Visit note: school-supplies distributor, classroom technology range

They want a motorised walking duck as a kit. Pupils of 11 to 14 build it in class, switch it on and watch it waddle on two legs. They expect to sell 5,000 a year, mostly as class sets of twelve.

What they asked for:

- It runs on one AA alkaline cell (LR6, at most 14.5 mm across and 50.5 mm long), 1.5 V, and draws about 0.8 W while walking. Teachers must be able to change the cell without tools.
- It covers a metre in under 45 seconds on desks and vinyl floors, indoors.
- Pupils dress it with a card figure of up to 10 g.
- Finished ducks go on shelves with compartments 140 mm square and 120 mm high. They must stand in there complete, loose wires included.
- A class set has to post as a small parcel, so one duck with its cell stays under 160 g.
- The classrooms have size 2 cross-head screwdrivers, 7 mm spanners and scissors. There is no soldering, and there are no presses or glue that has to cure.
- The drive must stay in view, because the lesson is about how it works.
- Pupils will grab a foot while it runs. It has to survive ten seconds of that with the motor switched on.
- If it is wired the wrong way round, it may walk backward, but nothing may break, and pupils must be able to put it right themselves.

Price: they need a works cost of about €8 a kit, with tooling spread over three years. That is tight, so every special piece has to earn its place.

How it walks, what it is made of and who makes it are all open. They would like a first sample that a class can try.

---

**What one cell has to lift**

I allow 140 g, or 1.37 N. If cranks lift the body, a first estimate puts all of that on one crank with its pin level. A throw of 8 mm then needs 1.37 × 8 = 11 mN·m, before friction. The legs differ by 16 mm in height over a 75 mm track, a lean of about 12 degrees, or some 15 with its swing, which reads as a waddle. A 12 mm throw would need 16.5 mN·m.

A stock size 280 brushed motor takes 0.53 A at 1.5 V, which is 0.8 W. It gives 1.1 mN·m at about 3,750 rpm, so it needs a large reduction.

**One worm instead of a gear train**

Two spur stages of 6.5:1 would waste less power, but they need two more gears and a layshaft. A single-start worm on a 42-tooth wheel does it in one step and is easy to follow by eye. At about 35 percent efficiency the axle gets 1.1 × 42 × 0.35 = 16 mN·m at 89 rpm, against the 11 estimated. At stall the motor's 6 mN·m becomes 88 mN·m, and that sizes the drive.

The wheel is acetal, module 0.5 and 1.6 mm thick. A stall puts 88 / 10.5 = 8.4 N on a tooth, and 8.4 / (1.6 × 0.5 × 0.38) = 28 MPa at its root, under half of acetal's strength of some 65 MPa. The teeth are straight, so the mould opens simply. The nylon worm's thread is thinned by 0.2 mm to let them mesh, and the wheel's teeth stay full.

**Legs that the plate guides**

A foot must lift, swing and push. A rocker link on each side would do that with another piece and two more pivots. Instead, each leg is a bent rod that hangs from its crank and passes through a hole in the body plate, where it slides and rocks. The sole then runs round a closed loop, with a sweep of about 29 mm. The tilt makes it rise by up to 9.5 mm per radian of crank, so the peak need is 1.37 × 9.5 = 13 mN·m before friction, still under the axle's 16.

The hole lies 23.5 mm under the axle, so the 3.2 mm rod tilts by up to 20 degrees. At that tilt it needs 3.95 mm in a 1.5 mm plate. A 4.5 mm hole clears it, and also suits an M4 screw. The plate keeps each leg from sliding out of its crank, so no clip is needed.

The rods are aluminium 5052. A stalled motor bends the rod most at the plate with the crank at the top: 11 N × 31.5 mm on a 3.2 mm section is 108 MPa, below the alloy's yield of at least 160. A hand's 10 N at the sole does more with the crank at the bottom: 10 × 48.5 mm is 151 MPa. That is too close, so the rod needs a harder temper.

**A tail as the third leg**

Two narrow feet cannot balance the body alone. A length of hose, pushed over a screw at the rear, gives a third support that bends as the duck rolls. It may carry 0.8 N. With 17 mm free between screw and tip, soft hose of 6 MPa would fold at about 0.9 N, which is too close. Polyurethane of 30 MPa holds about 4 N.

**Stacking the motor over the cell**

The worm sets the motor fore and aft. A battery box behind its cradle would lie from 27.5 to 49.5 mm behind the plate's centre, cover the tail's screw at 44 mm and push the tail outward. Under the motor the box costs no length.

The gearbox therefore stands 9.3 mm above the plate. Directly on the plate, the cranks, which reach 15 mm below an axle only 13.5 mm up, would strike it, and the motor's cradle would foul the box. Each of its four screws carries three nuts, one under the bracket and one on each face of the plate, so there are no special spacers. M4 hardware fits the classroom's 7 mm spanners.

**One bracket for axle and motor**

A folded metal bracket would need separate bearings and a motor clamp. One ABS moulding holds the mesh distance, carries the axle and cradles the motor, and it is open at the front and top. It is the one complicated tool, with four slides.

The axle snaps into a 3.2 mm seat in each side wall through a throat of 2.26 mm. A slit under each seat lets the front lip give way. Screws and plate then lock the lips. Walking pushes the axle up and aft, so the tall rear part of each side wall roofs the seat, to 20 degrees past the top because a stall pushes forward. A stalled crank pin carries 88 / 8 = 11 N. The crank's overhang turns that into 11 × 45.2 / 34.5 = 14 N at the near seat, and the worm brings it to about 19 N. In the bare 1.5 mm wall I estimate that a seat would hold 28 N. A foot pulled by hand can put 36 N on it even with a wheel that slips, as worked out below. A boss on each side wall therefore widens the seat outward to 3 mm, for about 28 × 3 / 1.5 = 56 N.

Lugs, a cable tie and a pip in the can's rear notch hold the motor.

**Fits that a hand can make**

Smooth press fits in plastic creep loose. The headed steel axle has a knurl and a collar for the wheel, and a hexagon at each end that sets the cranks opposite each other. Narrow ribs in the cranks and feet give the grip, helped in the cranks by a short round pilot. An M4 nut and a washer space the wheel, so no spacer has to be tooled.

**Making 5,000 a year for the price**

Cranks, legs and feet are each one design for both sides. Worm, wheel, cranks and feet are small mouldings, with draft where the tool needs it. The plate has seven equal holes and one slot, and is cut from ABS sheet in one stroke, so it needs no mould. In aluminium of the same size it would weigh 35 g instead of 13.5, and bring the duck to 161 g. Tail, tip and sleeves are cut lengths. Motor, switched battery box, screws, nuts, washer, tie and foam pad are bought.

**Wires without solder**

Each tinned wire is threaded through the eye of its motor tag and wound round the tag, and a silicone sleeve is stretched over both. The eye takes any pull. Swapping the two leads reverses the walk.

**Building it and changing the cell**

1. Push the worm on the motor, and the wheel, nut and washer on the axle.
2. Snap the axle into the bracket while its lips are free, then fit motor and tie.
3. Push on the cranks, with the far end of the axle on the table, and hook in the legs.
4. Add the screws and their nuts, then the plate over screws and legs, and its nuts.
5. Fit the tail, the battery box, the feet and the wires.

The box's lid is stuck to the plate by the pad, and the case slides off it sideways for a new cell. Removing the motor costs a cable tie.

**Check against the brief**

The slipping wheel, asked for below, and the rods' harder temper are not yet in the model that follows, and they hold up the release.

- One AA cell, about 0.8 W: the cell fits, in saddles 14.6 mm wide. The power is met at the motor's rated load, 1.5 × 0.53, but the 13 mN·m leaves out friction, so the draw while walking has to be measured.
- Cell change without tools: met, with the box's lid screw left out.
- A metre in 45 seconds: to be tested. At an estimated 22 mm a turn it takes about 31 seconds. The gait depends on floor friction, and a slippery floor may stop it. If desks or vinyl do, the soles need a grippier facing.
- Card figure of 10 g: to be tested low on the plate. On top of the motor it is missed, since I expect about 5 g to be the limit there. A slot on the plate's midline, ahead of the gearbox, therefore holds the figure low down. The two ends of a folded card go through it and are bent apart underneath. The figure is clear of legs and wires there, and it stands edge-on in front of the wheel, so that the drive stays in view from either side of it.
- Compartment: met without a card figure, at up to about 126 mm across with the wire loop, 115 mm long and 107 mm high if it stops at full lean. Only 120 − 107 = 13 mm is left above it, so the kit's sheet, which isn't drawn yet, must carry an outline for the card figure. It ends 60 mm above the plate and 20 mm past the plate's front edge. At the back it ends with the slot, 36.5 − 31.5 = 5 mm ahead of the wheel, which turns in the card's own plane and would rub on it. The plate's midline is at most about 50 mm up, so the dressed duck stays within 50 + 60 = 110 mm at the figure, and it is 105 + 20 mm long, or some 130 with its nod. Both estimates lie close to the limits and must be measured on a dressed sample.
- Under 160 g: met on the estimate of 140 g.
- Classroom tools, no solder or curing glue: met, with size 2 recesses, 7 mm nuts, wound wires and a foam pad. No presses: to be tested, since the worm and cranks need a push of roughly 100 N, which is hard for a small pupil. If it is too hard, their bores must grip over a shorter length.
- Drive in view: met, through the bracket's open front and top.
- Held foot for ten seconds: missed as drawn, since a pull of 10 N can damage the drive, as worked out below. With the wheel and the rods' temper changed it is to be tested, with the axle seats watched first. There is no fuse, and the stalled motor draws up to 2.3 A. Ten seconds of that give 1.5 × 2.3 × 10 = 35 J, which would warm even a single 1.2 g coil by only about 75 K, and its enamel stands that. A longer stall is still to be tried.
- Wrong wiring: pupils put it right by swapping the leads. That walking backward breaks nothing is to be tested.
- €8: not costed. That must be done before release, with the tooling spread over 15,000 kits. Shared left and right pieces, the die-cut plate, cut lengths and stock hardware serve it.

The weak spot I can't accept is a foot forced by hand, since pupils will grab one. The worm cannot be driven backward, and with the crank at the bottom the leg multiplies the force by three. So 10 N at the sole puts about 24 N on a tooth, nearly three times the stall load, and can damage it. It also puts 31 × 45.2 / 34.5 = 41 N on the near axle seat, and the worm can add 5 × 24 / 8.4 = 14. That uses up the 56 N that I estimate. The wheel must therefore slip on the axle at a torque between the 16 mN·m of walking and the 88 of a stall, which keeps the force that turns the crank under 11 N at its pin. A pull within 27 degrees of the crank's line makes nothing slip if the wheel grips up to 88: 10 N at the sole then still puts up to 10 × 2.4 × 45.2 / 34.5 = 31 N on the near seat, and the worm adds about 5. Those 36 N are what the widened seats are for. The wheel's grip has to be set by test and must outlast the plastic's creep, which may cost one more piece.

design.py (build123d, millimetres) builds the pieces and their assembly, and ends with product, the parts list, where each made piece names the folder of its shop programs. Its other words: bodies: what moves as one, the first standing still; joins: how the copies of a body hold; joints: a tree, each at 0 in the pose drawn; holds_by: the pair that keeps a setting, or hand, or load; flexible: thin and springy; stops: copies that meet at the end of a range; loops: pins that close a linkage; couples: gears, screws, belts and cables; cables: drawn only; order: each copy with the way it comes from, and how far; show: about six seconds of the product at work; comes_out: pulls right out; along: threaded on before the wire is fixed; in_place: wound, tied or threaded where it sits; yearly: how many are made in a year; spec: the ratings, loads, sizes and flows of such a product; drives: what moves each axis; balances: it walks, flies, swims or balances; tolerances: datums, sizes and fits that matter, by piece. Part 1 of 2:

FILE: design.py
"""A classroom walker. One motor, a 42:1 worm stage, two opposed cranks and two rod legs that rock in the body plate."""
from math import acos, asin, atan2, cos, degrees, pi, radians, sin, sqrt, tan

from build123d import *

# Places are given from the middle of the plate's top: x across, y toward the tail, z up.

# Body plate
PLATE_D = 105
PLATE_T = 1.5
PLATE_HOLE = 4.5  # clears an M4 screw, and a leg at its full tilt
LEG_X = 37.5
AXLE_Y = -20.5  # the leg holes lie plumb under the axle
SCREW_X = 11.3
SCREW_ROWS = (-8, 5.3)  # fore and aft of the axle; the heads pass it on their way in
TAIL_Y = 44
FIGURE_Y, FIGURE_L, FIGURE_W = -42.5, 12, 1.5  # slot for the card figure, which stands edge-on ahead of the wheel

# Pan head screw M4 x 16 (JIS B 1111), nut M4 (ISO 4032), washer M3 (ISO 7089)
SCREW_D, SCREW_PITCH, SCREW_L = 4, 0.7, 16
HEAD_D, HEAD_H = 7, 2.6
RECESS_D, RECESS_TIP, RECESS_DEPTH, RECESS_W = 4.2, 1.4, 2.2, 0.9  # cross recess, size 2
NUT_AF, NUT_H, NUT_BEVEL = 7, 3.2, 0.4
WASHER_BORE, WASHER_D, WASHER_T = 3.2, 7, 0.5  # with the fourteenth nut, the spacer beside the wheel
STAND_OFF = 9.3  # one nut locks the bracket, one locks the plate

# Worm stage: module 0.5, one start, right-handed
MODULE = 0.5
TEETH = 42
PRESSURE_ANGLE = 20
THINNING = 0.2  # lets straight teeth take the worm's lead; all of it comes off the worm, so that the wheel's teeth stay full
ROOT_DEPTH, ROOT_ROUND = 1.3 * MODULE, 0.4 * MODULE  # the wheel's gaps end in a full round of this height
WHEEL_T = 1.6
HUB_D, HUB_L = 6, 3.7
WORM_D, WORM_L = 6, 12
WORM_GAP = 2  # to the motor's boss
WORM_PRESS = 0.1  # on the knurled end of the motor's shaft, which is drawn plain
WORM_GRIP, WORM_GUIDE = 4, 2.1  # the bore grips only under the mesh, so that a hand pushes it on; behind that it passes the knurl
WORM_EYE = 1.5  # the bore narrows to this at the front, and stops on the shaft's end when the gap is right
MESH_PLAY = 0.15  # the body's weight lifts the axle by 0.1, against the roofs of its seats
LEAD = pi * MODULE
CENTRES = (MODULE * TEETH + WORM_D - 2 * MODULE) / 2 + MESH_PLAY

# Axle, cranks, legs and feet
AXLE_D, AXLE_L = 3, 61
KNURL_D, KNURL_L, KNURL_H = 3.1, 4, 0.1  # the wheel's seat, which nothing has to pass: a straight knurl, drawn at its mean diameter
WHEEL_PRESS = 0.05  # on that mean diameter; the bore slides freely along the plain rod
COLLAR_D, COLLAR_L = 3.8, 0.8  # the wheel's stop, sunk in the end of its hub
HEX_AF, HEX_L, HEX_PLAY = 2.5, 3.5, 0.05  # in line at both ends of the axle: they drive the cranks, set them opposite and stop them flush
PILOT_D = 2.2  # the axle's round tips, on which the cranks hold
SOCKET_RIBS = 3  # on alternate flats of the crank's socket: they grip the hexagon, so that the crank can't rock off its pilot
PUSH_FIT = 0.1  # only on the short pilots and the narrow ribs, so that a hand puts crank or foot on and off
BORE_BAND, SEAT_BAND = 0.035, 0.02  # plus or minus, on each bore that grips and on the metal in it; the core pins are sized from first shots
RUNNING = 0.2
LEAD_IN = 0.3  # on rod ends and bores
THROW = 8
CAM_T = 5  # cranks and feet
CAM_EDGE = 0.4
SHOULDER_Z, COLLAR_Z = AXLE_L / 2 - CAM_T, WHEEL_T / 2 + HUB_L - COLLAR_L  # along the axle, from its middle
CRANK_R, CRANK_NOSE_R, CRANK_NOSE_Y = 10, 6, 9
LEG_D, LEG_BEND_R = 3.2, 5  # both legs are bent square
LEG_L, LEG_ARM = 63, 16  # to the corner of the centre lines
FOOT_R, FOOT_Y = 14.5, 16.5  # the broad end, ahead of the leg
HEEL_R, HEEL_Y = 9.5, 2.5
SCALLOP_R = 8
SCALLOPS = ((-39, 2), (0, 3.2), (39, 2))  # angle from straight ahead, depth
TOE_R = 1.2
SOLE_T, SOLE_HOLE = 1, 2  # the leg stops on this ledge; the foot is twisted on it to trim the walk
CRUSH_RIBS, CRUSH_W, FOOT_PLAY = 6, 0.5, 0.1  # ribs along the foot's bore grip the leg, with this play between them

# Gearbox bracket, from the middle of the axle
DRAFT = 1
SLOPE = tan(radians(DRAFT))
WALL = 1.5
BRACKET_W = 34
BRACKET_CORNER = 2
FLOOR_Z = -12  # top of the floor
FRONT_Y, BACK_Y = -13, 11.3  # the floor's front edge, the foot of the back wall
FRONT_Z = -5.5
TOP_Z = 18.8
LIP_Y, LIP_Z, LIP_W = -3.9, 4.4, 0.9
EDGE_Y = 1.6  # the front edge of the tall wall
# The legs push the axle up and aft, so each seat is roofed by the tall wall and opens toward the front lip.
# A stalled leg pushes it up and forward, so the roof hooks on past the axle's top.
SEAT_D = AXLE_D + RUNNING
CHEEK_R, CHEEK_X = 8, 18.75  # a boss on each side wall widens its seat to 3; the legs' ends pass it by 2.7
ROOF_ANGLE, JAW_ANGLE = 110, 200  # where the seat's round ends, from aft over the top
ROOF_T, ROOF_Z = 1, 7  # the roof's tip, and where its back runs into the tall wall
JAW_Y, JAW_Z = -3.6, 0.4  # where the lip's slope turns in to the seat
ENTRY_Y, ENTRY_Z = -2.1, 1.4  # where the axle lies on that slope before it snaps in
SLIT_W, SLIT_Z = 1, FLOOR_Z + 0.1  # under each seat: the lip gives way to let the axle in, until screws and plate lock it
RELIEF_L, RELIEF_H, RELIEF_Y = 6, 3, 0.5  # at the slit's foot: it spreads the bend along the floor
LEDGE_Z = 7
RIB_X, RIB_T, RIB_Y = 5.5, 1.2, -12.2
MOTOR_Y = 13  # the motor's face
TROUGH_L = 35
RIM_DROP = 1.5  # the trough's rim, under the motor's axis
END_DROP = 4.5  # its end wall
LUGS = ((0, 8.5), (23, 26.5))  # from the motor's face
LUG_GRIP = 3.6  # how far the lugs follow the can above its axis
LUG_LEAD_IN = 20  # degrees
LUG_FREE = 4.5  # the front lugs grip from here on, where the back wall no longer stiffens them
PIP_W, PIP_L, PIP_H, PIP_PLAY = 2.3, 2.7, 2.2, 0.3
AXLE_Z = STAND_OFF + WALL - FLOOR_Z

# Round can motor of size 280, along z from its face
MOTOR_D, MOTOR_L = 23.8, 30.5
CAN_L, CAN_T, CAN_EDGE = 29, 0.7, 1.2
BOSS_D, BOSS_H = 6.2, 2
FACE_HOLE_D, FACE_HOLE_X = 2, 7
STOP_W, STOP_H, STOP_Y = 2.8, 1.7, 9.6  # lanced magnet stop in the face
NOTCH_W, NOTCH_Z = 2.6, -27.5  # in the rear rim; the pip of the cradle stands in the lower one
LANCE_ANGLES, LANCE_L, LANCE_W, LANCE_DEPTH = (-22, -38, 158, 142), 7, 1.8, 0.6
STAKE_W, STAKE_CUT, STAKE_L = 3, 0.3, 2.5  # a tab of the rear rim on each side, cut free to be pressed onto the cap; drawn unbent
SHAFT_D, SHAFT_OUT = 2, 15.5
BUSH_D, BUSH_L, BUSH_PLAY = 4.6, 2.4, 0.04
MAGNET_BORE, MAGNET_L, MAGNET_Z, MAGNET_ARC = 16, 17, -3, 130
STACK_D, STACK_L, STACK_Z = 15.2, 13, -5
POLE_W, POLE_ARC, SHOE_T, CORE_D = 2.4, 100, 1.2, 5.2
COIL_T, COIL_FROM, COIL_TO = 1.9, 2.8, 5.5
COMMUTATOR_D, COMMUTATOR_L, COMMUTATOR_Z = 4.4, 5, -22
CAP_L, CAP_T = 6.5, 1.5
BRUSH_T, BRUSH_W = 0.2, 2
TAG_X, TAG_W, TAG_T, TAG_L = 9.5, 2, 0.4, 4.5

# Cable tie
TIE_W, TIE_T = 2.5, 1
TIE_Y = 12  # from the motor's face
TIE_HEAD = (5, 4.7, 3.6)
TIE_APEX_R, TIE_APEX_ANGLE, TIE_TILT = 13.8, 73, 15

# Switched box for one AA cell (IEC LR6), from the middle of its underside
BOX_L, BOX_W, BOX_H = 68, 22, 17.5
BOX_Y = 13
BOX_WALL, BOX_END = 1.3, 2
BOX_SHOULDER, BOX_CORNER = 3.5, 1
SEAM_Z, SEAM_GAP = 7.5, 0.2
NAIL_NOTCH = 1.4
LID_SCREW_D, LID_SCREW_Y = 2, 4
RAIL_T, RAIL_H, BEAD = 1, 1.8, 0.5  # the lid slides on these
LATCH_W, LATCH_H, LATCH_Z = 11, 2, 2.4  # the slot in the end wall
PRONG_W, PRONG_H, PRONG_L, BARB = 0.8, 0.9, 6, 0.35
BULKHEAD_X, BULKHEAD_T = -24, 1  # its face toward the cell
SADDLE_GRIP = 2.7  # past the cell's axis
CONTACT_W, CONTACT_T, CONTACT_PRESS = 9, 0.4, 0.05
SWITCH_X, SWITCH_Y = -29, -3
SWITCH_SIZE = (4.4, 8.6, 3)
SWITCH_TRAVEL, PIN_STEP, PIN_W, PIN_L = 2.5, 2.5, 0.6, 2.5
KNOB_W, KNOB_H = 3, 2
CELL_D, CELL_L, CELL_PIP_D, CELL_PIP_H = 14.3, 50.3, 5.1, 1.2
CELL_X = BULKHEAD_X + CONTACT_T + CELL_L  # its minus end
SPRING_WIRE, SPRING_D, SPRING_TIP_D, SPRING_TURNS = 0.6, 8, 5, 4  # 11 long when free, 5.3 behind the cell
LEAD_D = 1.3  # 26 AWG
RED_EXIT = (SWITCH_Y + PIN_STEP, 12)  # y, z
BLACK_EXIT = (7.2, 14)
PAD_L, PAD_W, PAD_T = 25, 18, 1

# Tail and sleeves
# The tail is the third leg. It is stiff hose of Shore 95 A, 30 MPa or more: its 17 between screw and tip then buckle at 4 N, and carry 0.8 N at most.
TUBE_D, TUBE_BORE, TUBE_L = 6, 3.7, 41  # a hand's 70 N stretches it over screw and tip; drawn unstretched
TIP_D, TIP_L, TIP_OUT = 4, 16, 3.5
# Each lead's tinned end is threaded through the eye of its tag and wound tight round the tag's edges, so that the eye takes any pull.
# The sleeve is stretched over both: it keeps the winding shut, and the bending of the free loop off the bare wire. The kit needs no solder.
SLEEVE_D, SLEEVE_BORE, SLEEVE_L = 3, 1.2, 14  # drawn unstretched
CORE_WIRE, WRAP_PITCH = 0.5, 2

# The free loops of the two leads
RED_LOOP = [(-43, 12.5, 14.5), (-51, 13, 15), (-59, 14, 12), (-62.5, 17, 5.5), (-60, 20, 0.5), (-54, 23, -1), (-46, 27, 3), (-36, 33, 16.5), (-28, 38, 22),
            (-19, 43, 25), (-4, 50, 28), (6, 50, 33)]
BLACK_LOOP = [(-43, 20, 14), (-52, 21.5, 12), (-58, 27, 14), (-56, 32.5, 19.5), (-46, 36, 30), (-37, 38.5, 43), (-29, 41, 51), (-21, 45, 53), (-13, 48, 48), (-9.5, 45, 39)]

CRANK_ANGLE = 28  # the right crank, above straight ahead
PITCH, ROLL, HEIGHT = 4, 1, 46.15

ON_BASE = (Align.CENTER, Align.CENTER, Align.MIN)
HANGING = (Align.CENTER, Align.CENTER, Align.MAX)


def polar(radius, angle):
    return radius * cos(radians(angle)), radius * sin(radians(angle))


def plate_holes():
    bracket = [(side * SCREW_X, AXLE_Y + row) for row in SCREW_ROWS for side in (-1, 1)]
    return [*bracket, (-LEG_X, AXLE_Y), (LEG_X, AXLE_Y), (0, TAIL_Y)]


def make_body_plate():
    with BuildPart() as plate:
        with BuildSketch():
            Circle(PLATE_D / 2)
            with Locations(*plate_holes()):
                Circle(PLATE_HOLE / 2, mode=Mode.SUBTRACT)
            with Locations((0, FIGURE_Y)):
                SlotOverall(FIGURE_L, FIGURE_W, rotation=90, mode=Mode.SUBTRACT)
        extrude(amount=PLATE_T)
    return plate.part


def tray_section(inset, top):
    """Floor and splayed side walls seen from the front, inset from the outer skin."""
    bottom = FLOOR_Z - WALL + inset
    half = BRACKET_W / 2 - inset + inset * SLOPE
    flare = (top - bottom) * SLOPE
    with BuildSketch() as section:
        Polygon((-half, bottom), (half, bottom), (half + flare, top), (-half - flare, top), align=None)
        fillet(section.vertices().group_by(Axis.Y)[0], BRACKET_CORNER - inset)
    return section.sketch


def trough_section(top):
    """The outside of the motor's trough seen from the front."""
    radius = MOTOR_D / 2 + WALL
    x, z = polar(radius, -DRAFT)
    flare = (top - CENTRES - z) * SLOPE
    with BuildSketch() as section:
        with BuildLine():
            ThreePointArc((-x, CENTRES + z), (0, CENTRES - radius), (x, CENTRES + z))
            Polyline((x, CENTRES + z), (x + flare, top), (-x - flare, top), (-x, CENTRES + z))
        make_face()
    return section.sketch


def back_face(z, inset=0):
    """y of the back wall's outside at height z."""
    return BACK_Y + WALL - inset + (z - FLOOR_Z) * SLOPE


def tray_body(inset, top):
    """The tray as a solid with its back corners rounded, inset from the outer skin."""
    section = tray_section(inset, top)
    with BuildPart() as body:
        extrude(Plane.XZ * section, amount=BRACKET_W, both=True)
        split(bisect_by=Plane((0, back_face(0, inset), 0), z_dir=(0, -1, SLOPE)))
        fillet(body.faces().sort_by(Axis.Y)[-1].edges().sort_by(Axis.Z)[:-1], BRACKET_CORNER - inset)
    return body.part


def trough_end(z):
    """y of the trough's rear face at height z."""
    return MOTOR_Y + TROUGH_L + (z - CENTRES) * SLOPE


def bracket_tray():
    bottom, seat = FLOOR_Z - WALL, SEAT_D / 2
    roof, jaw = polar(seat, ROOF_ANGLE), polar(seat, JAW_ANGLE)
    outside, hollow = tray_body(0, TOP_Z + 1), tray_body(WALL, TOP_Z + 1)
    with BuildPart() as skin:  # the tray's outside with the bosses of the axle's seats
        add(outside)
        for side in (-1, 1):
            Cone(CHEEK_R + CHEEK_X * SLOPE, CHEEK_R, CHEEK_X, align=ON_BASE, rotation=(0, 90 * side, 0))
    with BuildPart() as tray:
        with BuildSketch(Plane.YZ) as wall:  # side wall with the axle's snap slot
            with BuildLine():
                Polyline(
                    roof, (roof[0], seat + ROOF_T), (EDGE_Y, ROOF_Z), (EDGE_Y + (TOP_Z - ROOF_Z) * SLOPE, TOP_Z), (2 * BACK_Y, TOP_Z), (2 * BACK_Y, bottom),
                    (FRONT_Y, bottom), (FRONT_Y + (FRONT_Z - bottom) * SLOPE, FRONT_Z), (LIP_Y - LIP_W, LIP_Z), (LIP_Y, LIP_Z), (JAW_Y, JAW_Z), jaw,
                )
                ThreePointArc(jaw, (0, -seat), roof)
            make_face()
            fillet(wall.vertices().sort_by_distance((JAW_Y, JAW_Z))[0], seat)
            Rectangle(SLIT_W, -SLIT_Z - RELIEF_H / 2, align=(Align.MAX, Align.MAX), mode=Mode.SUBTRACT)
            with Locations((RELIEF_Y, SLIT_Z + RELIEF_H / 2)):
                SlotOverall(RELIEF_L, RELIEF_H, mode=Mode.SUBTRACT)
        extrude(amount=BRACKET_W, both=True)
        add(skin.part, mode=Mode.INTERSECT)
        add(hollow, mode=Mode.SUBTRACT)  # open to the front and the top
        with BuildPart():  # the two ribs, between which the wheel's hub and spacer run
            with BuildSketch(Plane.XZ.offset(-back_face(LEDGE_Z, WALL))):
                with Locations((-RIB_X, FLOOR_Z), (RIB_X, FLOOR_Z)):
                    Trapezoid(RIB_T, LEDGE_Z - FLOOR_Z, 90 - DRAFT / 2, align=(Align.CENTER, Align.MIN))
            run = back_face(LEDGE_Z, WALL) - RIB_Y
            extrude(amount=run + 1)
            split(bisect_by=Plane((0, RIB_Y, FLOOR_Z), z_dir=(0, LEDGE_Z - FLOOR_Z, -run)))
        with Locations(*[(side * SCREW_X, row, bottom) for row in SCREW_ROWS for side in (-1, 1)]):
            Cylinder(PLATE_HOLE / 2, WALL, align=ON_BASE, mode=Mode.SUBTRACT)
    return tray.part


def bracket_trough():
    rim, rise = CENTRES - RIM_DROP, (TOP_Z - CENTRES + RIM_DROP) * SLOPE
    (_, front_to), (rear_from, rear_to) = [(MOTOR_Y + a, MOTOR_Y + b) for a, b in LUGS]
    with BuildPart() as trough:
        with BuildSketch(Plane.YZ):  # the rim with its two pairs of lugs
            Polygon(
                (back_face(-1, WALL / 2), -1), (trough_end(-1), -1), (trough_end(rim), rim), (rear_to, rim), (rear_to - rise, TOP_Z),
                (rear_from + rise, TOP_Z), (rear_from, rim), (front_to, rim), (front_to - rise, TOP_Z), (back_face(TOP_Z, WALL / 2), TOP_Z),
                align=None,
            )
        extrude(amount=BRACKET_W / 2, both=True)
        extrude(Plane.XZ * trough_section(TOP_Z + 1), amount=-2 * TROUGH_L, mode=Mode.INTERSECT)
    return trough.part


def bracket_motor_room():
    radius = MOTOR_D / 2
    grip, end_top = sqrt(radius**2 - LUG_GRIP**2), CENTRES - END_DROP
    mouth = grip + (radius - LUG_GRIP) * tan(radians(LUG_LEAD_IN))
    with BuildPart() as room:
        with BuildSketch(Plane.XZ):
            with Locations((0, CENTRES)):
                Circle(radius)
            with Locations((0, CENTRES)):  # lead-in over the lugs
                Polygon((-grip, LUG_GRIP), (grip, LUG_GRIP), (mouth, radius), (-mouth, radius), align=None)
        extrude(amount=-2 * TROUGH_L)
        with BuildSketch(Plane.XZ):  # open upward as far as the front lugs
            with Locations((0, CENTRES)):
                Polygon((-radius, 0), (radius, 0), (radius * (1 + SLOPE), radius), (-radius * (1 + SLOPE), radius), align=None)
        extrude(amount=-MOTOR_Y - LUG_FREE)
        with BuildSketch(Plane.YZ):  # window over the ledge, seat of the motor's face, end wall
            Polygon(
                (BACK_Y - 1, LEDGE_Z), (MOTOR_Y - LEDGE_Z * SLOPE, LEDGE_Z), (MOTOR_Y, 0), (trough_end(0) - WALL, 0),
                (trough_end(end_top) - WALL, end_top), (2 * TROUGH_L, end_top), (2 * TROUGH_L, TOP_Z + 1), (BACK_Y - 1, TOP_Z + 1),
                align=None,
            )
        extrude(amount=BRACKET_W, both=True, mode=Mode.INTERSECT)
    return room.part


def make_bracket():
    tray, trough, room = bracket_tray(), bracket_trough(), bracket_motor_room()
    with BuildPart() as bracket:
        add(tray)
        add(trough)
        add(room, mode=Mode.SUBTRACT)
        with BuildSketch(Plane.XY.offset(CENTRES - MOTOR_D / 2 + PIP_H)):  # the pip takes the worm's thrust and the motor's torque
            with Locations((0, MOTOR_Y - NOTCH_Z + PIP_PLAY + PIP_L / 2)):
                RectangleRounded(PIP_W, PIP_L, PIP_W / 4)
        extrude(amount=-PIP_H - WALL / 2)
    return bracket.part


def worm_bore():
    """Lead-in, guide, press fit, and a cone that seats on the chamfer of the motor's shaft."""
    radius, guide, eye = (SHAFT_D - WORM_PRESS) / 2, WORM_GUIDE / 2, WORM_EYE / 2
    apex = SHAFT_OUT - BOSS_H - WORM_GAP + SHAFT_D / 2 - LEAD_IN
    grip = apex - radius - WORM_GRIP
    with BuildPart() as bore:
        with BuildSketch(Plane.XZ):
            Polygon(
                (0, 0), (radius + LEAD_IN, 0), (guide, LEAD_IN), (guide, grip - LEAD_IN), (radius, grip), (radius, apex - radius),
                (eye, apex - eye), (eye, WORM_L), (0, WORM_L), align=None,
            )
        revolve(axis=Axis.Z)
    return bore.part


def make_worm():
    flank, outside, bore = tan(radians(PRESSURE_ANGLE)), WORM_D / 2, worm_bore()
    pitch_r = outside - MODULE
    root, beyond = pitch_r - 1.25 * MODULE, outside + 0.1

    def half_gap(radius):
        return (LEAD / 2 + THINNING) / 2 + (radius - pitch_r) * flank

    with BuildPart() as groove:
        with BuildLine() as turn:
            Helix(LEAD, LEAD, pitch_r)
        with BuildSketch(Plane.XZ):
            Polygon((root, -half_gap(root)), (beyond, -half_gap(beyond)), (beyond, half_gap(beyond)), (root, half_gap(root)), align=None)
        sweep(path=turn.line, is_frenet=True)
    with BuildPart() as worm:
        Cylinder(outside, WORM_L, align=ON_BASE, rotation=(0, 0, 90))
        for k in range(-1, int(WORM_L / LEAD) + 2):
            with Locations((0, 0, k * LEAD)):
                add(groove.part, mode=Mode.SUBTRACT)
        add(bore, mode=Mode.SUBTRACT)
    return worm.part


def make_worm_wheel():
    pitch_r = MODULE * TEETH / 2
    base, root, tip = pitch_r * cos(radians(PRESSURE_ANGLE)), pitch_r - ROOT_DEPTH, pitch_r + MODULE

    def involute(radius):
        angle = acos(base / radius)
        return degrees(tan(angle) - angle)

    def flank(radius, middle, side):
        half = 90 / TEETH + involute(pitch_r) - involute(radius)
        return polar(radius, middle + side * half)

    step, foot = 360 / TEETH, root + ROOT_ROUND
    with BuildPart() as wheel:
        with BuildSketch():
            with BuildLine():
                for at in (k * step for k in range(TEETH)):
                    ThreePointArc(*[flank(r, at, -1) for r in (foot, pitch_r, tip)])
                    RadiusArc(flank(tip, at, -1), flank(tip, at, 1), -tip)
                    ThreePointArc(*[flank(r, at, 1) for r in (tip, pitch_r, foot)])
                    ThreePointArc(flank(foot, at, 1), polar(root, at + step / 2), flank(foot, at + step, -1))
            make_face()
        extrude(amount=WHEEL_T)
        with BuildSketch(Plane.XY.offset(WHEEL_T)):
            Circle(HUB_D / 2)
        extrude(amount=HUB_L, taper=DRAFT)
        fillet(wheel.faces().filter_by(Plane.XY).sort_by(Axis.Z)[1].inner_wires()[0].edges(), WHEEL_T / 4)
        with Locations((0, 0, WHEEL_T + HUB_L)):
            Hole((COLLAR_D + RUNNING) / 2, COLLAR_L)
        with Locations((0, 0, WHEEL_T + HUB_L - COLLAR_L)):
            CounterSinkHole((KNURL_D - WHEEL_PRESS) / 2, (KNURL_D + LEAD_IN) / 2, counter_sink_angle=90)
    return wheel.part


def make_axle():
    with BuildPart() as axle:  # z = 0 in the middle of the wheel's teeth
        Cylinder(PILOT_D / 2, AXLE_L)
        chamfer(axle.edges().filter_by(GeomType.CIRCLE), LEAD_IN)
        with BuildSketch():
            RegularPolygon(HEX_AF / 2, 6, major_radius=False)
        extrude(amount=SHOULDER_Z + HEX_L, both=True)
        Cylinder(AXLE_D / 2, 2 * SHOULDER_Z)
        with Locations((0, 0, COLLAR_Z)):
            Cylinder(KNURL_D / 2, KNURL_L, align=HANGING)
            Cylinder(COLLAR_D / 2, COLLAR_L, align=ON_BASE)
    return axle.part


def egg(radius, nose_radius, distance):
    """A pear cam: a circle about the origin and a nose toward +y, joined by tangents."""
    lean = degrees(asin((radius - nose_radius) / distance))
    (x0, y0), (x1, y1) = polar(radius, lean), polar(nose_radius, lean)
    with BuildSketch() as outline:
        with BuildLine():
            ThreePointArc((-x0, y0), (0, -radius), (x0, y0))
            Line((x0, y0), (x1, distance + y1))
            ThreePointArc((x1, distance + y1), (0, distance + nose_radius), (-x1, distance + y1))
            Line((-x1, distance + y1), (-x0, y0))
        make_face()
    return outline.sketch


def make_crank():
    outline = egg(CRANK_R, CRANK_NOSE_R, CRANK_NOSE_Y)
    with BuildPart() as crank:  # z = 0 faces the gearbox
        extrude(outline, amount=CAM_T, taper=DRAFT)
        fillet(crank.faces().sort_by(Axis.Z)[-1].edges(), CAM_EDGE)
        with BuildSketch():  # the socket, with its ribs and lead-in
            RegularPolygon((HEX_AF + HEX_PLAY) / 2, 6, major_radius=False)
            with PolarLocations((HEX_AF - PUSH_FIT) / 2, SOCKET_RIBS, 90):
                Rectangle(CRUSH_W, CRUSH_W, align=(Align.MIN, Align.CENTER), mode=Mode.SUBTRACT)
        extrude(amount=HEX_L, mode=Mode.SUBTRACT)
        Cone(HEX_AF / 2 + LEAD_IN, HEX_AF / 2 - LEAD_IN, 2 * LEAD_IN, align=ON_BASE, mode=Mode.SUBTRACT)
        with Locations((0, 0, CAM_T)):
            CounterSinkHole((PILOT_D - PUSH_FIT) / 2, (PILOT_D - PUSH_FIT) / 2 + LEAD_IN, counter_sink_angle=90)
        with Locations((0, THROW, CAM_T)):
            CounterSinkHole((LEG_D + RUNNING) / 2, (LEG_D + RUNNING) / 2 + LEAD_IN, counter_sink_angle=90)
    return crank.part


def make_leg():
    with BuildPart() as leg:  # the short arm points to -x, the long one down
        with BuildLine() as path:
            FilletPolyline((-LEG_ARM, 0, 0), (0, 0, 0), (0, 0, -LEG_L), radius=LEG_BEND_R)
        with BuildSketch(Plane.YZ.offset(-LEG_ARM)):
            Circle(LEG_D / 2)
        sweep(path=path.line)
        chamfer([edge for end in leg.faces().filter_by(GeomType.PLANE) for edge in end.edges()], LEAD_IN)
    return leg.part


def make_foot():
    outline = egg(FOOT_R, HEEL_R, FOOT_Y + HEEL_Y)
    with BuildPart() as foot:  # the sole lies on z = 0, the leg's hole at the origin
        with BuildSketch() as sole:
            with Locations((0, -FOOT_Y)):
                add(outline)
                with Locations(*[polar(FOOT_R - depth + SCALLOP_R, angle - 90) for angle, depth in SCALLOPS]):
                    Circle(SCALLOP_R, mode=Mode.SUBTRACT)
            fillet([v for v in sole.vertices() if v.Y < -FOOT_Y], TOE_R)
        extrude(amount=CAM_T)
        draft(foot.faces().sort_by(Axis.Z)[1:-1], Plane.XY, DRAFT)
        fillet(foot.faces().sort_by(Axis.Z)[-1].edges(), CAM_EDGE)
        with BuildSketch(Plane.XY.offset(SOLE_T)):  # the leg's bore, with its ribs
            Circle((LEG_D + FOOT_PLAY) / 2)
            with PolarLocations(LEG_D / 2, CRUSH_RIBS):
                Rectangle(CRUSH_W, CRUSH_W, mode=Mode.SUBTRACT)
            Circle((LEG_D - PUSH_FIT) / 2)
        extrude(amount=CAM_T, mode=Mode.SUBTRACT)
        with Locations((0, 0, CAM_T)):
            CounterSinkHole(SOLE_HOLE / 2, LEG_D / 2 + LEAD_IN, counter_sink_angle=90)
    return foot.part


def tube(outside, bore, length):
    with BuildPart() as piece:
        with BuildSketch():
            Circle(outside / 2)
            Circle(bore / 2, mode=Mode.SUBTRACT)
        extrude(amount=length)
    return piece.part


def make_tail_tube():
    return tube(TUBE_D, TUBE_BORE, TUBE_L)


def make_sleeve():
    return tube(SLEEVE_D, SLEEVE_BORE, SLEEVE_L)


def make_tail_tip():
    with BuildPart() as tip:
        Cylinder(TIP_D / 2, TIP_L, align=ON_BASE)
        chamfer(tip.edges().filter_by(GeomType.CIRCLE), LEAD_IN)
    return tip.part


def make_screw():
    with BuildPart() as screw:
        Cylinder(HEAD_D / 2, HEAD_H, align=ON_BASE)
        fillet(screw.edges().sort_by(Axis.Z)[-1], HEAD_H / 2)
        Cylinder(SCREW_D / 2, SCREW_L, align=HANGING)
        chamfer(screw.edges().sort_by(Axis.Z)[0], 0.7 * SCREW_PITCH)
        floor = HEAD_H - RECESS_DEPTH
        for plane in (Plane.XZ, Plane.YZ):
            with BuildSketch(plane):
                Polygon((-RECESS_D / 2, HEAD_H), (-RECESS_TIP / 2, floor), (RECESS_TIP / 2, floor), (RECESS_D / 2, HEAD_H), align=None)
            extrude(amount=RECESS_W / 2, both=True, mode=Mode.SUBTRACT)
    return screw.part


def make_nut():
    corner, bearing = NUT_AF / sqrt(3) + 0.01, NUT_AF / 2 - 0.01
    with BuildPart() as nut:
        with BuildSketch(Plane.XZ):
            Polygon((SCREW_D / 2, 0), (bearing, 0), (corner, NUT_BEVEL), (corner, NUT_H - NUT_BEVEL), (bearing, NUT_H), (SCREW_D / 2, NUT_H), align=None)
        revolve(axis=Axis.Z)
        with BuildSketch():
            RegularPolygon(NUT_AF / 2, 6, major_radius=False)
        extrude(amount=NUT_H, mode=Mode.INTERSECT)
    return nut.part


def make_washer():
    return tube(WASHER_D, WASHER_BORE, WASHER_T)


def make_sticky_pad():
    with BuildPart() as pad:
        Box(PAD_L, PAD_W, PAD_T, align=ON_BASE)
    return pad.part


def make_cable_tie():
    can, trough = MOTOR_D / 2, MOTOR_D / 2 + WALL
    rim = -degrees(asin(RIM_DROP / trough))
    lands, lifts = rim + degrees(acos(can / trough)), degrees(acos(can / TIE_APEX_R))
    apex = polar(TIE_APEX_R, TIE_APEX_ANGLE)
    with BuildPart() as tie:  # drawn tight round trough and can, whose axis is z
        with BuildSketch():
            with BuildLine():
                ThreePointArc(polar(trough, 180 - rim), (0, -trough), polar(trough, rim))
                Line(polar(trough, rim), polar(can, lands))
                RadiusArc(polar(can, lands), polar(can, TIE_APEX_ANGLE - lifts), -can)
                Polyline(polar(can, TIE_APEX_ANGLE - lifts), apex, polar(can, TIE_APEX_ANGLE + lifts))
                RadiusArc(polar(can, TIE_APEX_ANGLE + lifts), polar(can, 180 - lands), -can)
                Line(polar(can, 180 - lands), polar(trough, 180 - rim))
            bundle = make_face()
            offset(amount=TIE_T)
            add(bundle, mode=Mode.SUBTRACT)
        extrude(amount=TIE_W / 2, both=True)
        length, width, height = TIE_HEAD
        with Locations(Pos(*apex) * Rot(0, 0, TIE_TILT) * Pos(0.3, 0.4 + height / 2)):
            Box(length, height, width)  # ratchet head
            with Locations((0, height / 2)):
                Box(2 * TIE_T, 2, TIE_W + 0.6, mode=Mode.SUBTRACT)
                Box(TIE_T, 2.4, TIE_W)  # the cut tail
    return tie.part


def motor_notches():
    """Two notches through the rear rim of can and cap."""
    with BuildPart() as notches:
        with Locations((0, MOTOR_D / 2, NOTCH_Z), (0, -MOTOR_D / 2, NOTCH_Z)):
            Box(NOTCH_W, 2 * PIP_H + 0.4, MOTOR_L, align=HANGING)
    return notches.part


def make_motor_can():
    radius, notches = MOTOR_D / 2, motor_notches()
    with BuildPart() as can:
        Cylinder(radius, CAN_L, align=HANGING)
        fillet(can.edges().sort_by(Axis.Z)[-1], CAN_EDGE)
        Cylinder(BOSS_D / 2, BOSS_H, align=ON_BASE)
        fillet(can.edges().sort_by(Axis.Z)[-1], CAN_T)
        with Locations((0, 0, -CAN_T)):
            Cylinder(radius - CAN_T, CAN_L, align=HANGING, mode=Mode.SUBTRACT)
        with Locations((0, 0, BOSS_H - CAN_T)):
            Cylinder(BUSH_D / 2, BUSH_L, align=HANGING, mode=Mode.SUBTRACT)
        Hole(SHAFT_D / 2 + 0.3)
        with Locations((-FACE_HOLE_X, 0), (FACE_HOLE_X, 0)):
            CounterSinkHole(FACE_HOLE_D / 2, FACE_HOLE_D / 2 + 0.5, 2 * CAN_T, 120)
        with BuildSketch():
            with Locations((0, STOP_Y)):
                RectangleRounded(STOP_W, STOP_H, 0.5)
        extrude(amount=-CAN_T, mode=Mode.SUBTRACT)
        with Locations((0, STOP_Y - STOP_H / 2, -CAN_T / 2)):  # its tongue, bent in between the magnets
            Box(STOP_W - 0.6, 2 * CAN_T, -MAGNET_Z + 1, align=HANGING)
        stop_z = MAGNET_Z - MAGNET_L
        for angle in LANCE_ANGLES:  # lances in the side, behind the magnets
            for skin, length, mode in ((radius + 0.1, LANCE_L, Mode.SUBTRACT), (radius + 0.1 - CAN_T, LANCE_L / 2, Mode.ADD)):
                with BuildSketch(Plane.XZ.rotated((0, 0, angle))):
                    Polygon((skin, stop_z), (skin - LANCE_DEPTH, stop_z), (skin, stop_z - length), align=None)
                extrude(amount=LANCE_W / 2, both=True, mode=mode)
        with BuildSketch(Plane.XY.offset(-CAN_L)):
            with GridLocations(MOTOR_D, STAKE_W + STAKE_CUT, 2, 2):
                Rectangle(3 * CAN_T, STAKE_CUT)
        extrude(amount=STAKE_L, mode=Mode.SUBTRACT)
        add(notches, mode=Mode.SUBTRACT)
    return can.part


def make_motor_bush():
    return tube(BUSH_D, SHAFT_D + BUSH_PLAY, BUSH_L)


def make_motor_magnet():
    with BuildPart() as magnet:
        with BuildSketch(Plane.XZ.rotated((0, 0, -MAGNET_ARC / 2))):
            with Locations((MAGNET_BORE / 2, MAGNET_Z)):
                Rectangle((MOTOR_D - MAGNET_BORE) / 2 - CAN_T, MAGNET_L, align=(Align.MIN, Align.MAX))
        revolve(axis=Axis.Z, revolution_arc=MAGNET_ARC)
    return magnet.part


def make_magnet_clip():
    wire = 0.8
    x, y = polar((MAGNET_BORE + MOTOR_D) / 4 - CAN_T / 2, -MAGNET_ARC / 2)
    x -= wire / 2 / sin(radians(MAGNET_ARC / 2))
    with BuildPart() as clip:  # a hairpin that spreads the magnets against the can
        with BuildLine() as path:
            FilletPolyline((-x, y, MAGNET_Z - 1), (-x, y, MAGNET_Z - MAGNET_L), (x, y, MAGNET_Z - MAGNET_L), (x, y, MAGNET_Z - 1), radius=3)
        with BuildSketch(Plane((-x, y, MAGNET_Z - 1))):
            Circle(wire / 2)
        sweep(path=path.line)
    return clip.part


def make_motor_cap():
    bore, notches = MOTOR_D / 2 - CAN_T, motor_notches()
    with BuildPart() as cap:
        with Locations((0, 0, -MOTOR_L)):
            Cylinder(MOTOR_D / 2 - 0.2, MOTOR_L - CAN_L, align=ON_BASE)
            Cylinder(bore, CAP_L, align=ON_BASE)
            Cylinder(BOSS_D / 2 + 1, BOSS_H, align=HANGING)
        with Locations((0, 0, CAP_T - MOTOR_L)):
            Cylinder(bore - 1, CAP_L, align=ON_BASE, mode=Mode.SUBTRACT)
            with Locations((0, MOTOR_D / 2 - CAN_T - 2), (0, 2 + CAN_T - MOTOR_D / 2)):  # closes the notches
                Box(NOTCH_W + 2, 3, CAP_L - CAP_T, align=ON_BASE)
            Cylinder(BUSH_D / 2, BUSH_L, align=HANGING, mode=Mode.SUBTRACT)
            Hole(SHAFT_D / 2 + 0.3)
            with Locations((-TAG_X, 0), (TAG_X, 0)):
                Box(TAG_T, TAG_W, CAP_T, align=HANGING, mode=Mode.SUBTRACT)
        add(notches, mode=Mode.SUBTRACT)
    return cap.part


def make_motor_brush():
    top, reach = COMMUTATOR_Z - (COMMUTATOR_L - BRUSH_W) / 2, COMMUTATOR_D / 2
    with BuildPart() as brush:
        with BuildSketch(Plane.YZ.offset(TAG_X)):  # the tag, through the cap
            with Locations((0, top)):
                Rectangle(TAG_W, top + MOTOR_L + TAG_L - TAG_W / 2, align=(Align.CENTER, Align.MAX))
                Rectangle(reach + BRUSH_T, BRUSH_W, align=(Align.MIN, Align.MAX))
            with Locations((0, TAG_W / 2 - MOTOR_L - TAG_L)):
                Circle(TAG_W / 2)
                Circle(TAG_W / 4, mode=Mode.SUBTRACT)
        extrude(amount=TAG_T / 2, both=True)
        with Locations((TAG_X, reach, top)):  # the leaf, lying on the commutator
            Box(TAG_X + reach, BRUSH_T, BRUSH_W, align=(Align.MAX, Align.MIN, Align.MAX))
    return brush.part


def make_motor_shaft():
    front, rear = BOSS_H - CAN_T - BUSH_L - 0.1, CAP_T - MOTOR_L + 0.1
    with BuildPart() as shaft:
        with Locations((0, 0, SHAFT_OUT)):
            Cylinder(SHAFT_D / 2, SHAFT_OUT + MOTOR_L + BOSS_H, align=HANGING)
        chamfer(shaft.edges().filter_by(GeomType.CIRCLE), LEAD_IN)
        with Locations((0, 0, front - 0.5), (0, 0, rear + 0.5)):  # thrust washers
            Cylinder(BUSH_D / 2 - 0.3, 1)
    return shaft.part


def make_rotor_stack():
    with BuildPart() as stack:
        with BuildSketch(Plane.XY.offset(STACK_Z)):
            Circle(STACK_D / 2)
            Circle(STACK_D / 2 - SHOE_T, mode=Mode.SUBTRACT)
            with PolarLocations(STACK_D / 2, 3, 60):
                Rectangle(4 * SHOE_T, STACK_D * sin(radians(60 - POLE_ARC / 2)), mode=Mode.SUBTRACT)
            with PolarLocations(0, 3):
                Rectangle(STACK_D / 2 - SHOE_T / 2, POLE_W, align=(Align.MIN, Align.CENTER))
            Circle(CORE_D / 2)
            Circle(SHAFT_D / 2, mode=Mode.SUBTRACT)
        extrude(amount=-STACK_L)
    return stack.part


def make_rotor_coil():
    with BuildPart() as coil:
        with BuildSketch(Plane.YZ.offset(COIL_FROM)):
            with Locations((0, STACK_Z - STACK_L / 2)):
                RectangleRounded(POLE_W + 2 * COIL_T, STACK_L + 2 * COIL_T, COIL_T + 0.5)
                Rectangle(POLE_W, STACK_L, mode=Mode.SUBTRACT)
        extrude(amount=COIL_TO - COIL_FROM)
    return coil.part


def make_commutator():
    with BuildPart() as commutator:
        with Locations((0, 0, COMMUTATOR_Z)):
            Cylinder(COMMUTATOR_D / 2, COMMUTATOR_L, align=HANGING)
            with PolarLocations(COMMUTATOR_D / 2, 3):  # gaps between the three segments
                Box(0.8, 0.3, COMMUTATOR_L, align=HANGING, mode=Mode.SUBTRACT)
            Cylinder(COMMUTATOR_D / 2 + 1.3, 1, align=ON_BASE)  # the risers, where the coils end
            Hole(SHAFT_D / 2)
    return commutator.part


def box_outside():
    with BuildPart() as box:
        with BuildSketch(Plane.YZ) as end:
            Rectangle(BOX_W, BOX_H, align=(Align.CENTER, Align.MIN))
            fillet(end.vertices().group_by(Axis.Y)[-1], BOX_SHOULDER)
            fillet(end.vertices().group_by(Axis.Y)[0], 1.5 * BOX_CORNER)
        extrude(amount=BOX_L / 2, both=True)
        fillet([edge for face in box.faces().filter_by(Axis.X) for edge in face.edges()], BOX_CORNER)
    return box.part


def make_battery_case():
    outside, inner = box_outside(), BOX_W / 2 - BOX_WALL
    end, roof = BOX_L / 2 - BOX_END, BOX_H - BOX_WALL
    start, room = BOX_WALL - BOX_L / 2, inner - 0.1 - RAIL_T
    clear = LATCH_Z + PRONG_H + RUNNING  # over the lid's prongs
    from_end = (Align.MAX, Align.CENTER, Align.MIN)
    with BuildPart() as case:
        add(outside)
        with Locations((end, 0, 0)):  # the lid's share
            Box(BOX_L, BOX_W, SEAM_Z + SEAM_GAP, align=from_end, mode=Mode.SUBTRACT)
        with Locations((end, 0, SEAM_Z - RAIL_H)):  # rails with a bead
            Box(end - start - 0.1, 2 * (inner - 0.1), RAIL_H + SEAM_GAP, align=from_end)
            Box(end - start - 0.1, 2 * (inner - 0.1 + BEAD), RAIL_H / 2, align=from_end)
        with BuildSketch(Plane.YZ.offset(start)) as inside:
            Rectangle(2 * room, roof, align=(Align.CENTER, Align.MIN))
            fillet(inside.vertices().group_by(Axis.Y)[-1], BOX_CORNER)
        extrude(amount=end - start, mode=Mode.SUBTRACT)
        with Locations((BULKHEAD_X, 0, clear)):
            Box(BULKHEAD_T, 2 * room, roof - clear, align=from_end)
        with Locations((end, 0, clear)):  # pocket for the spring's plate
            Box(CONTACT_T + BULKHEAD_T, CONTACT_W + 2 * BULKHEAD_T, CONTACT_W, align=from_end)
        with Locations((end, 0, (BOX_H - CONTACT_W) / 2)):
            Box(CONTACT_T, CONTACT_W - CONTACT_PRESS, CONTACT_W, align=from_end, mode=Mode.SUBTRACT)
        with BuildSketch(Plane.YZ.offset(end)):
            with Locations((0, BOX_H / 2)):
                Circle(SPRING_D / 2 + SPRING_WIRE / 2 + RUNNING / 2)
        extrude(amount=-CONTACT_T - BULKHEAD_T, mode=Mode.SUBTRACT)
        for x in (-BOX_L / 5, BOX_L / 5):  # saddles that clip round the cell
            with BuildSketch(Plane.YZ.offset(x)):
                with Locations((0, roof)):
                    Rectangle(2 * room, roof - BOX_H / 2 + SADDLE_GRIP, align=(Align.CENTER, Align.MAX))
                with Locations((0, BOX_H / 2)):
                    Circle(CELL_D / 2 + 0.15, mode=Mode.SUBTRACT)
            extrude(amount=BULKHEAD_T / 2, both=True)
        with Locations((SWITCH_X, LID_SCREW_Y, clear)):  # boss of the lid's screw, which is thrown away so that the case can slide off
            Cylinder(0.85 * LID_SCREW_D, roof - clear, align=ON_BASE)
            Cylinder(0.4 * LID_SCREW_D, 3 * LID_SCREW_D, align=ON_BASE, mode=Mode.SUBTRACT)
        with Locations((SWITCH_X, SWITCH_Y, roof)):
            Box(KNOB_W + 0.2, KNOB_W + SWITCH_TRAVEL, BOX_WALL, align=ON_BASE, mode=Mode.SUBTRACT)
        with Locations((BOX_L / 2, 0, LATCH_Z)):  # stepped slot for the latch
            Box(BOX_END, LATCH_W, LATCH_H, align=from_end, mode=Mode.SUBTRACT)
            Box(BOX_END * 2 / 3, LATCH_W + 3 * BARB, LATCH_H, align=from_end, mode=Mode.SUBTRACT)
        with Locations((BULKHEAD_X, SWITCH_Y, RED_EXIT[1])):  # the plus contact's way to the switch
            Box(BULKHEAD_T, CONTACT_T, 1.5, align=(Align.MAX, Align.CENTER, Align.CENTER), mode=Mode.SUBTRACT)
        for way, length in ((RED_EXIT, 2 * BOX_WALL), (BLACK_EXIT, BOX_L - 2 * BOX_END)):
            with BuildSketch(Plane.YZ.offset(-BOX_L / 2)):
                with Locations(way):
                    Circle(LEAD_D / 2 + 0.1)
            extrude(amount=length, mode=Mode.SUBTRACT)
    return case.part


def make_battery_lid():
    outside, inner, end = box_outside(), BOX_W / 2 - BOX_WALL, BOX_L / 2 - BOX_END
    to_end = (Align.MIN, Align.CENTER, Align.MIN)
    with BuildPart() as lid:
        add(outside)
        with Locations((end - SEAM_GAP, 0, 0)):
            Box(BOX_L, BOX_W, SEAM_Z, align=(Align.MAX, Align.CENTER, Align.MIN), mode=Mode.INTERSECT)
        with Locations((BOX_WALL - BOX_L / 2, 0, BOX_WALL)):
            Box(BOX_L, 2 * inner, BOX_H, align=to_end, mode=Mode.SUBTRACT)
        with Locations((BOX_WALL - BOX_L / 2, 0, SEAM_Z - RAIL_H)):  # grooves for the beads
            Box(BOX_L, 2 * (inner + BEAD), RAIL_H / 2 + 0.1, align=to_end, mode=Mode.SUBTRACT)
        with BuildSketch(Plane.XY.offset(LATCH_Z)):  # latch: two barbed prongs
            half, step = LATCH_W / 2, end + BOX_END / 3
            Polygon(
                (end - PRONG_L, half - PRONG_W), (BOX_L / 2, half - PRONG_W), (BOX_L / 2, half - BARB), (step + BARB, half + BARB), (step, half),
                (end - PRONG_L, half), align=None,
            )
            mirror(about=Plane.XZ)
        extrude(amount=PRONG_H)
        with Locations(*[(end - PRONG_L, side * (LATCH_W - PRONG_W) / 2, 0) for side in (-1, 1)]):
            Box(PRONG_L / 3, PRONG_W, LATCH_Z, align=to_end)
        with Locations((end, -BOX_W / 2, 0), (end, BOX_W / 2, 0)):  # nail notches
            Box(NAIL_NOTCH, 2 * (BOX_WALL + BOX_CORNER), SEAM_Z - RAIL_H, align=(Align.MAX, Align.CENTER, Align.MIN), mode=Mode.SUBTRACT)
        with Locations((SWITCH_X, LID_SCREW_Y)):
            Hole((LID_SCREW_D + RUNNING) / 2, BOX_WALL)
    return lid.part


def make_switch_frame():
    with BuildPart() as frame:  # hangs under the roof of the case
        Box(*SWITCH_SIZE, align=HANGING)
        Box(KNOB_W + 0.2, KNOB_W + SWITCH_TRAVEL + 2, 2, align=HANGING, mode=Mode.SUBTRACT)
        with Locations(*[(0, k * PIN_STEP, -SWITCH_SIZE[2]) for k in (-1, 0, 1)]):
            Box(PIN_W, PIN_W, PIN_L, align=HANGING)
    return frame.part


def make_switch_knob():
    with BuildPart() as knob:
        with Locations((0, 0, -0.1)):
            Box(KNOB_W, KNOB_W + 2, 1.8, align=HANGING)
            Box(KNOB_W, KNOB_W, 0.1 + BOX_WALL + KNOB_H, align=ON_BASE)
        with Locations(*[(0, y, BOX_WALL + KNOB_H) for y in (-0.6, 0.6)]):  # grip
            Box(KNOB_W, 0.5, 0.6, mode=Mode.SUBTRACT)
    return knob.part


def make_plus_contact():
    with BuildPart() as contact:
        with Locations((BULKHEAD_X, 0, BOX_H / 2)):
            Box(CONTACT_T, CONTACT_W, CONTACT_W, align=(Align.MIN, Align.CENTER, Align.CENTER))
        with Locations((BULKHEAD_X, SWITCH_Y, RED_EXIT[1])):  # its tail is soldered to the switch's middle pin
            Box(BULKHEAD_X - SWITCH_X - PIN_W / 2, CONTACT_T, 1.5, align=(Align.MAX, Align.CENTER, Align.CENTER))
    return contact.part


def make_minus_spring():
    length = BOX_L / 2 - BOX_END - CELL_X
    height = length - CONTACT_T / 2 - SPRING_WIRE / 2
    with BuildPart() as spring:  # z runs from the case's end wall to the cell
        with BuildLine() as path:
            Helix(height / SPRING_TURNS, height, SPRING_D / 2, center=(0, 0, CONTACT_T / 2 + 0.15),
                  cone_angle=-degrees(atan2((SPRING_D - SPRING_TIP_D) / 2, height)))
        with BuildSketch(Plane(path.line @ 0, z_dir=path.line % 0)):
            Circle(SPRING_WIRE / 2)
        sweep(path=path.line, is_frenet=True)
        with Locations((-CONTACT_W / 2, 0)):  # its plate reaches up to the roof
            Box((CONTACT_W + BOX_H) / 2 - BOX_WALL, CONTACT_W, CONTACT_T, align=(Align.MIN, Align.CENTER, Align.MIN))
        with Locations((BLACK_EXIT[1] - BOX_H / 2, 0)):  # tag for the black lead
            Box(1.5, BLACK_EXIT[0] + LEAD_D / 2, CONTACT_T, align=(Align.CENTER, Align.MIN, Align.MIN))
    return spring.part


def make_cell():
    with BuildPart() as cell:
        Cylinder(CELL_D / 2, CELL_L - CELL_PIP_H, align=ON_BASE)
        chamfer(cell.edges().filter_by(GeomType.CIRCLE), 0.45)
        Cylinder(CELL_PIP_D / 2, CELL_L, align=ON_BASE)
    return cell.part


# Where things lie
TILT = Rot(PITCH, ROLL, 0)
BODY = Pos(0, 0, HEIGHT) * TILT
GEARBOX = BODY * Pos(0, AXLE_Y, AXLE_Z)
MOTOR = GEARBOX * Pos(0, MOTOR_Y, CENTRES) * Rot(90, 0, 0)
ALONG_AXLE = GEARBOX * Rot(0, 90, 0)
BOX = BODY * Pos(0, BOX_Y, PAD_T)
SWITCH = BOX * Pos(SWITCH_X, SWITCH_Y, BOX_H - BOX_WALL)
TAIL = BODY * Pos(0, TAIL_Y, -PLATE_T - NUT_H)
POSTS = [BODY * Pos(x, y) for x, y in plate_holes()[:4]]
WORM_Z = BOSS_H + WORM_GAP
WORM_TURN = -90 - 360 * (MOTOR_Y - WORM_Z) / LEAD  # a groove faces the wheel's top tooth


def crank_pin(side):
    """y and z of that side's crank pin, from the axle."""
    return polar(side * THROW, 180 - CRANK_ANGLE)


def crank_place(side):
    return GEARBOX * Plane((side * SHOULDER_Z, 0, 0), x_dir=(0, *polar(1, 90 - CRANK_ANGLE)), z_dir=(side, 0, 0)).location


def hip(side):
    """At the leg's corner, with -z down the leg through its hole in the plate."""
    y, z = crank_pin(side)
    return GEARBOX * Pos(side * LEG_X, y, z) * Rot(degrees(atan2(-y, z + AXLE_Z + PLATE_T / 2)), 0, 0)


def at(place, x=0, y=0, z=0):
    return [round(v, 4) for v in (place * Pos(x, y, z)).position]


def way(place, x, y, z):
    return [round(v, 6) for v in ((place * Pos(x, y, z)).position - place.position).normalized()]


def lead(start, loop, side):
    """A lead from its terminal in the box, through the end wall and a free loop, into the sleeve on that side's motor tag."""
    sleeve = MOTOR * Pos(side * TAG_X, 0, -MOTOR_L)
    inside = [["battery case", at(BOX, x, *start[1:]), way(BOX, -1, 0, 0)] for x in (start[0], -BOX_L / 2 - 1)]
    end = [["frame", at(sleeve, z=-z), way(sleeve, 0, 0, 1)] for z in (SLEEVE_L + 1, TAG_L)]
    points = [Vector(p) for p in (inside[-1][1], *(at(BODY, *p) for p in loop), end[0][1])]
    bows = [(b - a).normalized() / (b - a).length + (c - b).normalized() / (c - b).length for a, b, c in zip(points, points[1:], points[2:])]
    return [*inside, *[["frame", list(p), list(bow.normalized())] for p, bow in zip(points[1:], bows)], *end]


def bare_end(side):
    """That lead's core: on from the insulation, through the eye of the tag and once round its neck."""
    eye = MOTOR * Pos(side * TAG_X, 0, TAG_W / 2 - MOTOR_L - TAG_L)
    face, edge = (TAG_T + CORE_WIRE) / 2, (TAG_W + CORE_WIRE) / 2
    threaded = [((-face, 0, -TAG_W / 2), (0, 0, 1)), ((0, 0, 0), (1, 0, 0))]
    quarters = [polar(1, 90 * k) for k in range(5)]
    wound = [((face * x, edge * y, WRAP_PITCH * k / 4), (-y, x, 0)) for k, (x, y) in enumerate(quarters, 1)]
    return [["frame", at(eye, *point), way(eye, *heading)] for point, heading in threaded + wound]


def held(band, *points):
    """A piece's fitting sizes, each by a point on its skin, held to plus or minus the band."""
    return {"features": [{"at": list(point), "size": [-band, band]} for point in points]}

if __name__ == "__main__":
    screw, nut, crank, leg, foot = make_screw(), make_nut(), make_crank(), make_leg(), make_foot()
    bush, magnet, brush, coil, sleeve = make_motor_bush(), make_motor_magnet(), make_motor_brush(), make_rotor_coil(), make_sleeve()
    assembly = Compound(children=[
        BODY * Pos(0, 0, -PLATE_T) * make_body_plate(),  # Body plate-1
        GEARBOX * make_bracket(),  # Bracket-1
        *[post * Pos(0, 0, STAND_OFF + WALL) * screw for post in POSTS],  # Screw
        BODY * Pos(0, TAIL_Y) * screw,  # Screw-5
        *[post * Pos(0, 0, z) * nut for z in (STAND_OFF - NUT_H, 0, -PLATE_T - NUT_H) for post in POSTS],  # Nut
        TAIL * nut,  # Nut-13
        TAIL * Pos(0, 0, -TUBE_L) * make_tail_tube(),  # Tail tube-1
        TAIL * Pos(0, 0, -TUBE_L - TIP_OUT) * make_tail_tip(),  # Tail tip-1
        crank_place(1) * Pos(0, 0, -SHOULDER_Z) * make_axle(),  # Axle-1
        ALONG_AXLE * Pos(0, 0, -WHEEL_T / 2) * make_worm_wheel(),  # Worm wheel-1
        ALONG_AXLE * Pos(0, 0, -WHEEL_T / 2 - NUT_H) * Rot(0, 0, 30) * nut,  # Nut-14
        ALONG_AXLE * Pos(0, 0, -WHEEL_T / 2 - NUT_H - WASHER_T) * make_washer(),  # Washer-1
        *[crank_place(side) * crank for side in (1, -1)],  # Crank
        *[hip(side) * Rot(0, 0, 90 - 90 * side) * leg for side in (1, -1)],  # Leg
        *[hip(side) * Pos(0, 0, -LEG_L - SOLE_T) * foot for side in (1, -1)],  # Foot
        MOTOR * Pos(0, 0, WORM_Z) * Rot(0, 0, WORM_TURN) * make_worm(),  # Worm-1
        MOTOR * make_motor_can(),  # Motor can-1
        MOTOR * make_motor_cap(),  # Motor cap-1
        *[MOTOR * Pos(0, 0, z - BUSH_L) * bush for z in (BOSS_H - CAN_T, CAP_T - MOTOR_L)],  # Motor bush
        *[MOTOR * Rot(0, 0, turn) * magnet for turn in (0, 180)],  # Motor magnet
        MOTOR * make_magnet_clip(),  # Magnet clip-1
        *[MOTOR * Rot(0, 0, turn) * brush for turn in (0, 180)],  # Motor brush
        MOTOR * make_motor_shaft(),  # Motor shaft-1
        MOTOR * make_rotor_stack(),  # Rotor stack-1
        *[MOTOR * Rot(0, 0, turn) * coil for turn in (0, 120, 240)],  # Rotor coil
        MOTOR * make_commutator(),  # Commutator-1
        MOTOR * Pos(0, 0, -TIE_Y) * make_cable_tie(),  # Cable tie-1
        *[MOTOR * Pos(side * TAG_X, 0, -MOTOR_L - SLEEVE_L) * sleeve for side in (1, -1)],  # Sleeve
        BODY * Pos(0, BOX_Y) * make_sticky_pad(),  # Sticky pad-1
        BOX * make_battery_lid(),  # Battery lid-1
        BOX * make_battery_case(),  # Battery case-1
        SWITCH * make_switch_frame(),  # Switch frame-1
        SWITCH * Pos(0, -SWITCH_TRAVEL / 2) * make_switch_knob(),  # Switch knob-1
        BOX * make_plus_contact(),  # Plus contact-1
        BOX * Plane((BOX_L / 2 - BOX_END, 0, BOX_H / 2), x_dir=(0, 0, 1), z_dir=(-1, 0, 0)).location * make_minus_spring(),  # Minus spring-1
        BOX * Pos(CELL_X, 0, BOX_H / 2) * Rot(0, -90, 0) * make_cell(),  # Cell-1
    ])

MOTOR_UNIT = "brushed DC motor 280, round can, knurled shaft 2 mm, 1.5 V, 4600 rpm, 0.53 A, stall 2.3 A"
BOX_UNIT = "battery holder with lid and switch 1 x AA, 68 x 22 x 17.5, 1.5 V"
MOTOR_FIXED = ["Motor can-1", "Motor cap-1", "Motor bush-1", "Motor bush-2", "Motor magnet-1", "Motor magnet-2", "Magnet clip-1", "Motor brush-1", "Motor brush-2"]
ARMATURE = ["Motor shaft-1", "Rotor stack-1", "Rotor coil-1", "Rotor coil-2", "Rotor coil-3", "Commutator-1"]
CASE = ["Battery case-1", "Switch frame-1", "Plus contact-1", "Minus spring-1"]
SCREWS = [f"Screw-{k}" for k in range(1, 5)]
ACROSS, AFT, UP = way(BODY, 1, 0, 0), way(BODY, 0, 1, 0), way(BODY, 0, 0, 1)
BACK_ACROSS, AHEAD, DOWN = way(BODY, -1, 0, 0), way(BODY, 0, -1, 0), way(BODY, 0, 0, -1)
ORANGE, RED = "#f9ae0c plastic", "#d8283c plastic"

product = {
    "name": "Motorised walking kit",
    "yearly": 5000,
    "pieces": {
        "Body plate": {"folder": "body_plate", "material": "ABS", "finish": "#e6e7ec plastic"},
        "Bracket": {"folder": "bracket", "material": "ABS", "finish": "black plastic"},
        "Worm": {"folder": "worm", "material": "PA6", "finish": "white plastic"},
        "Worm wheel": {"folder": "worm_wheel", "material": "acetal (POM)", "finish": "white plastic"},
        "Axle": {"folder": "axle", "material": "cold-heading steel C10C", "finish": "nickel"},
        "Crank": {"folder": "crank", "material": "PP", "finish": ORANGE},
        "Leg": {"folder": "leg", "material": "aluminium 5052-H32", "finish": "aluminium"},
        "Foot": {"folder": "foot", "material": "PP", "finish": ORANGE},
        "Tail tube": {"folder": "tail_tube", "material": "TPU", "finish": "clear", "flexible": True},  # polyurethane hose, Shore 95 A
        "Tail tip": {"folder": "tail_tip", "material": "PP", "finish": ORANGE},
        "Sleeve": {"folder": "sleeve", "material": "silicone", "finish": RED},
        "Screw": {"bought": "pan head screw M4x16, cross recess, JIS B 1111", "material": "steel", "finish": "zinc steel", "grams": 2,
                  "threads": [{"male": True, "d": SCREW_D, "pitch": SCREW_PITCH, "from": [0, 0, 0], "to": [0, 0, -SCREW_L]}]},
        "Nut": {"bought": "ISO4032 M4", "finish": "zinc steel"},
        "Washer": {"bought": "ISO7089 M3", "finish": "zinc steel"},
        "Cable tie": {"bought": "cable tie 2.5 x 160, nylon, 80 N", "material": "pa66", "finish": "black plastic", "grams": 0.4, "flexible": True},
        "Sticky pad": {"bought": "double-sided foam pad 25 x 18 x 1", "material": "foam", "finish": "white foam", "grams": 0.1},
        "Cell": {"bought": "CELL AA", "grams": 23},
        "Motor can": {"bought": MOTOR_UNIT, "material": "steel", "finish": "zinc steel", "grams": 13.5},
        "Motor cap": {"bought": MOTOR_UNIT, "material": "pa66", "finish": "#d9d2b8 plastic", "grams": 1.3},
        "Motor bush": {"bought": MOTOR_UNIT, "material": "sintered bronze", "finish": "bronze", "grams": 0.2},
        "Motor magnet": {"bought": MOTOR_UNIT, "material": "ferrite", "finish": "dark grey paint", "grams": 5.5},
        "Magnet clip": {"bought": MOTOR_UNIT, "material": "spring steel", "finish": "steel", "grams": 0.15},
        "Motor brush": {"bought": MOTOR_UNIT, "material": "phosphor bronze", "finish": "brass", "grams": 0.12},
        "Motor shaft": {"bought": MOTOR_UNIT, "material": "steel", "finish": "steel", "grams": 1.2},
        "Rotor stack": {"bought": MOTOR_UNIT, "material": "electrical steel", "finish": "steel", "grams": 8.5},
        "Rotor coil": {"bought": MOTOR_UNIT, "material": "copper", "finish": "copper", "grams": 1.2},
        "Commutator": {"bought": MOTOR_UNIT, "material": "copper", "finish": "copper", "grams": 0.4},
        "Battery case": {"bought": BOX_UNIT, "material": "ABS", "finish": "black plastic", "grams": 6},
        "Battery lid": {"bought": BOX_UNIT, "material": "ABS", "finish": "black plastic", "grams": 3},
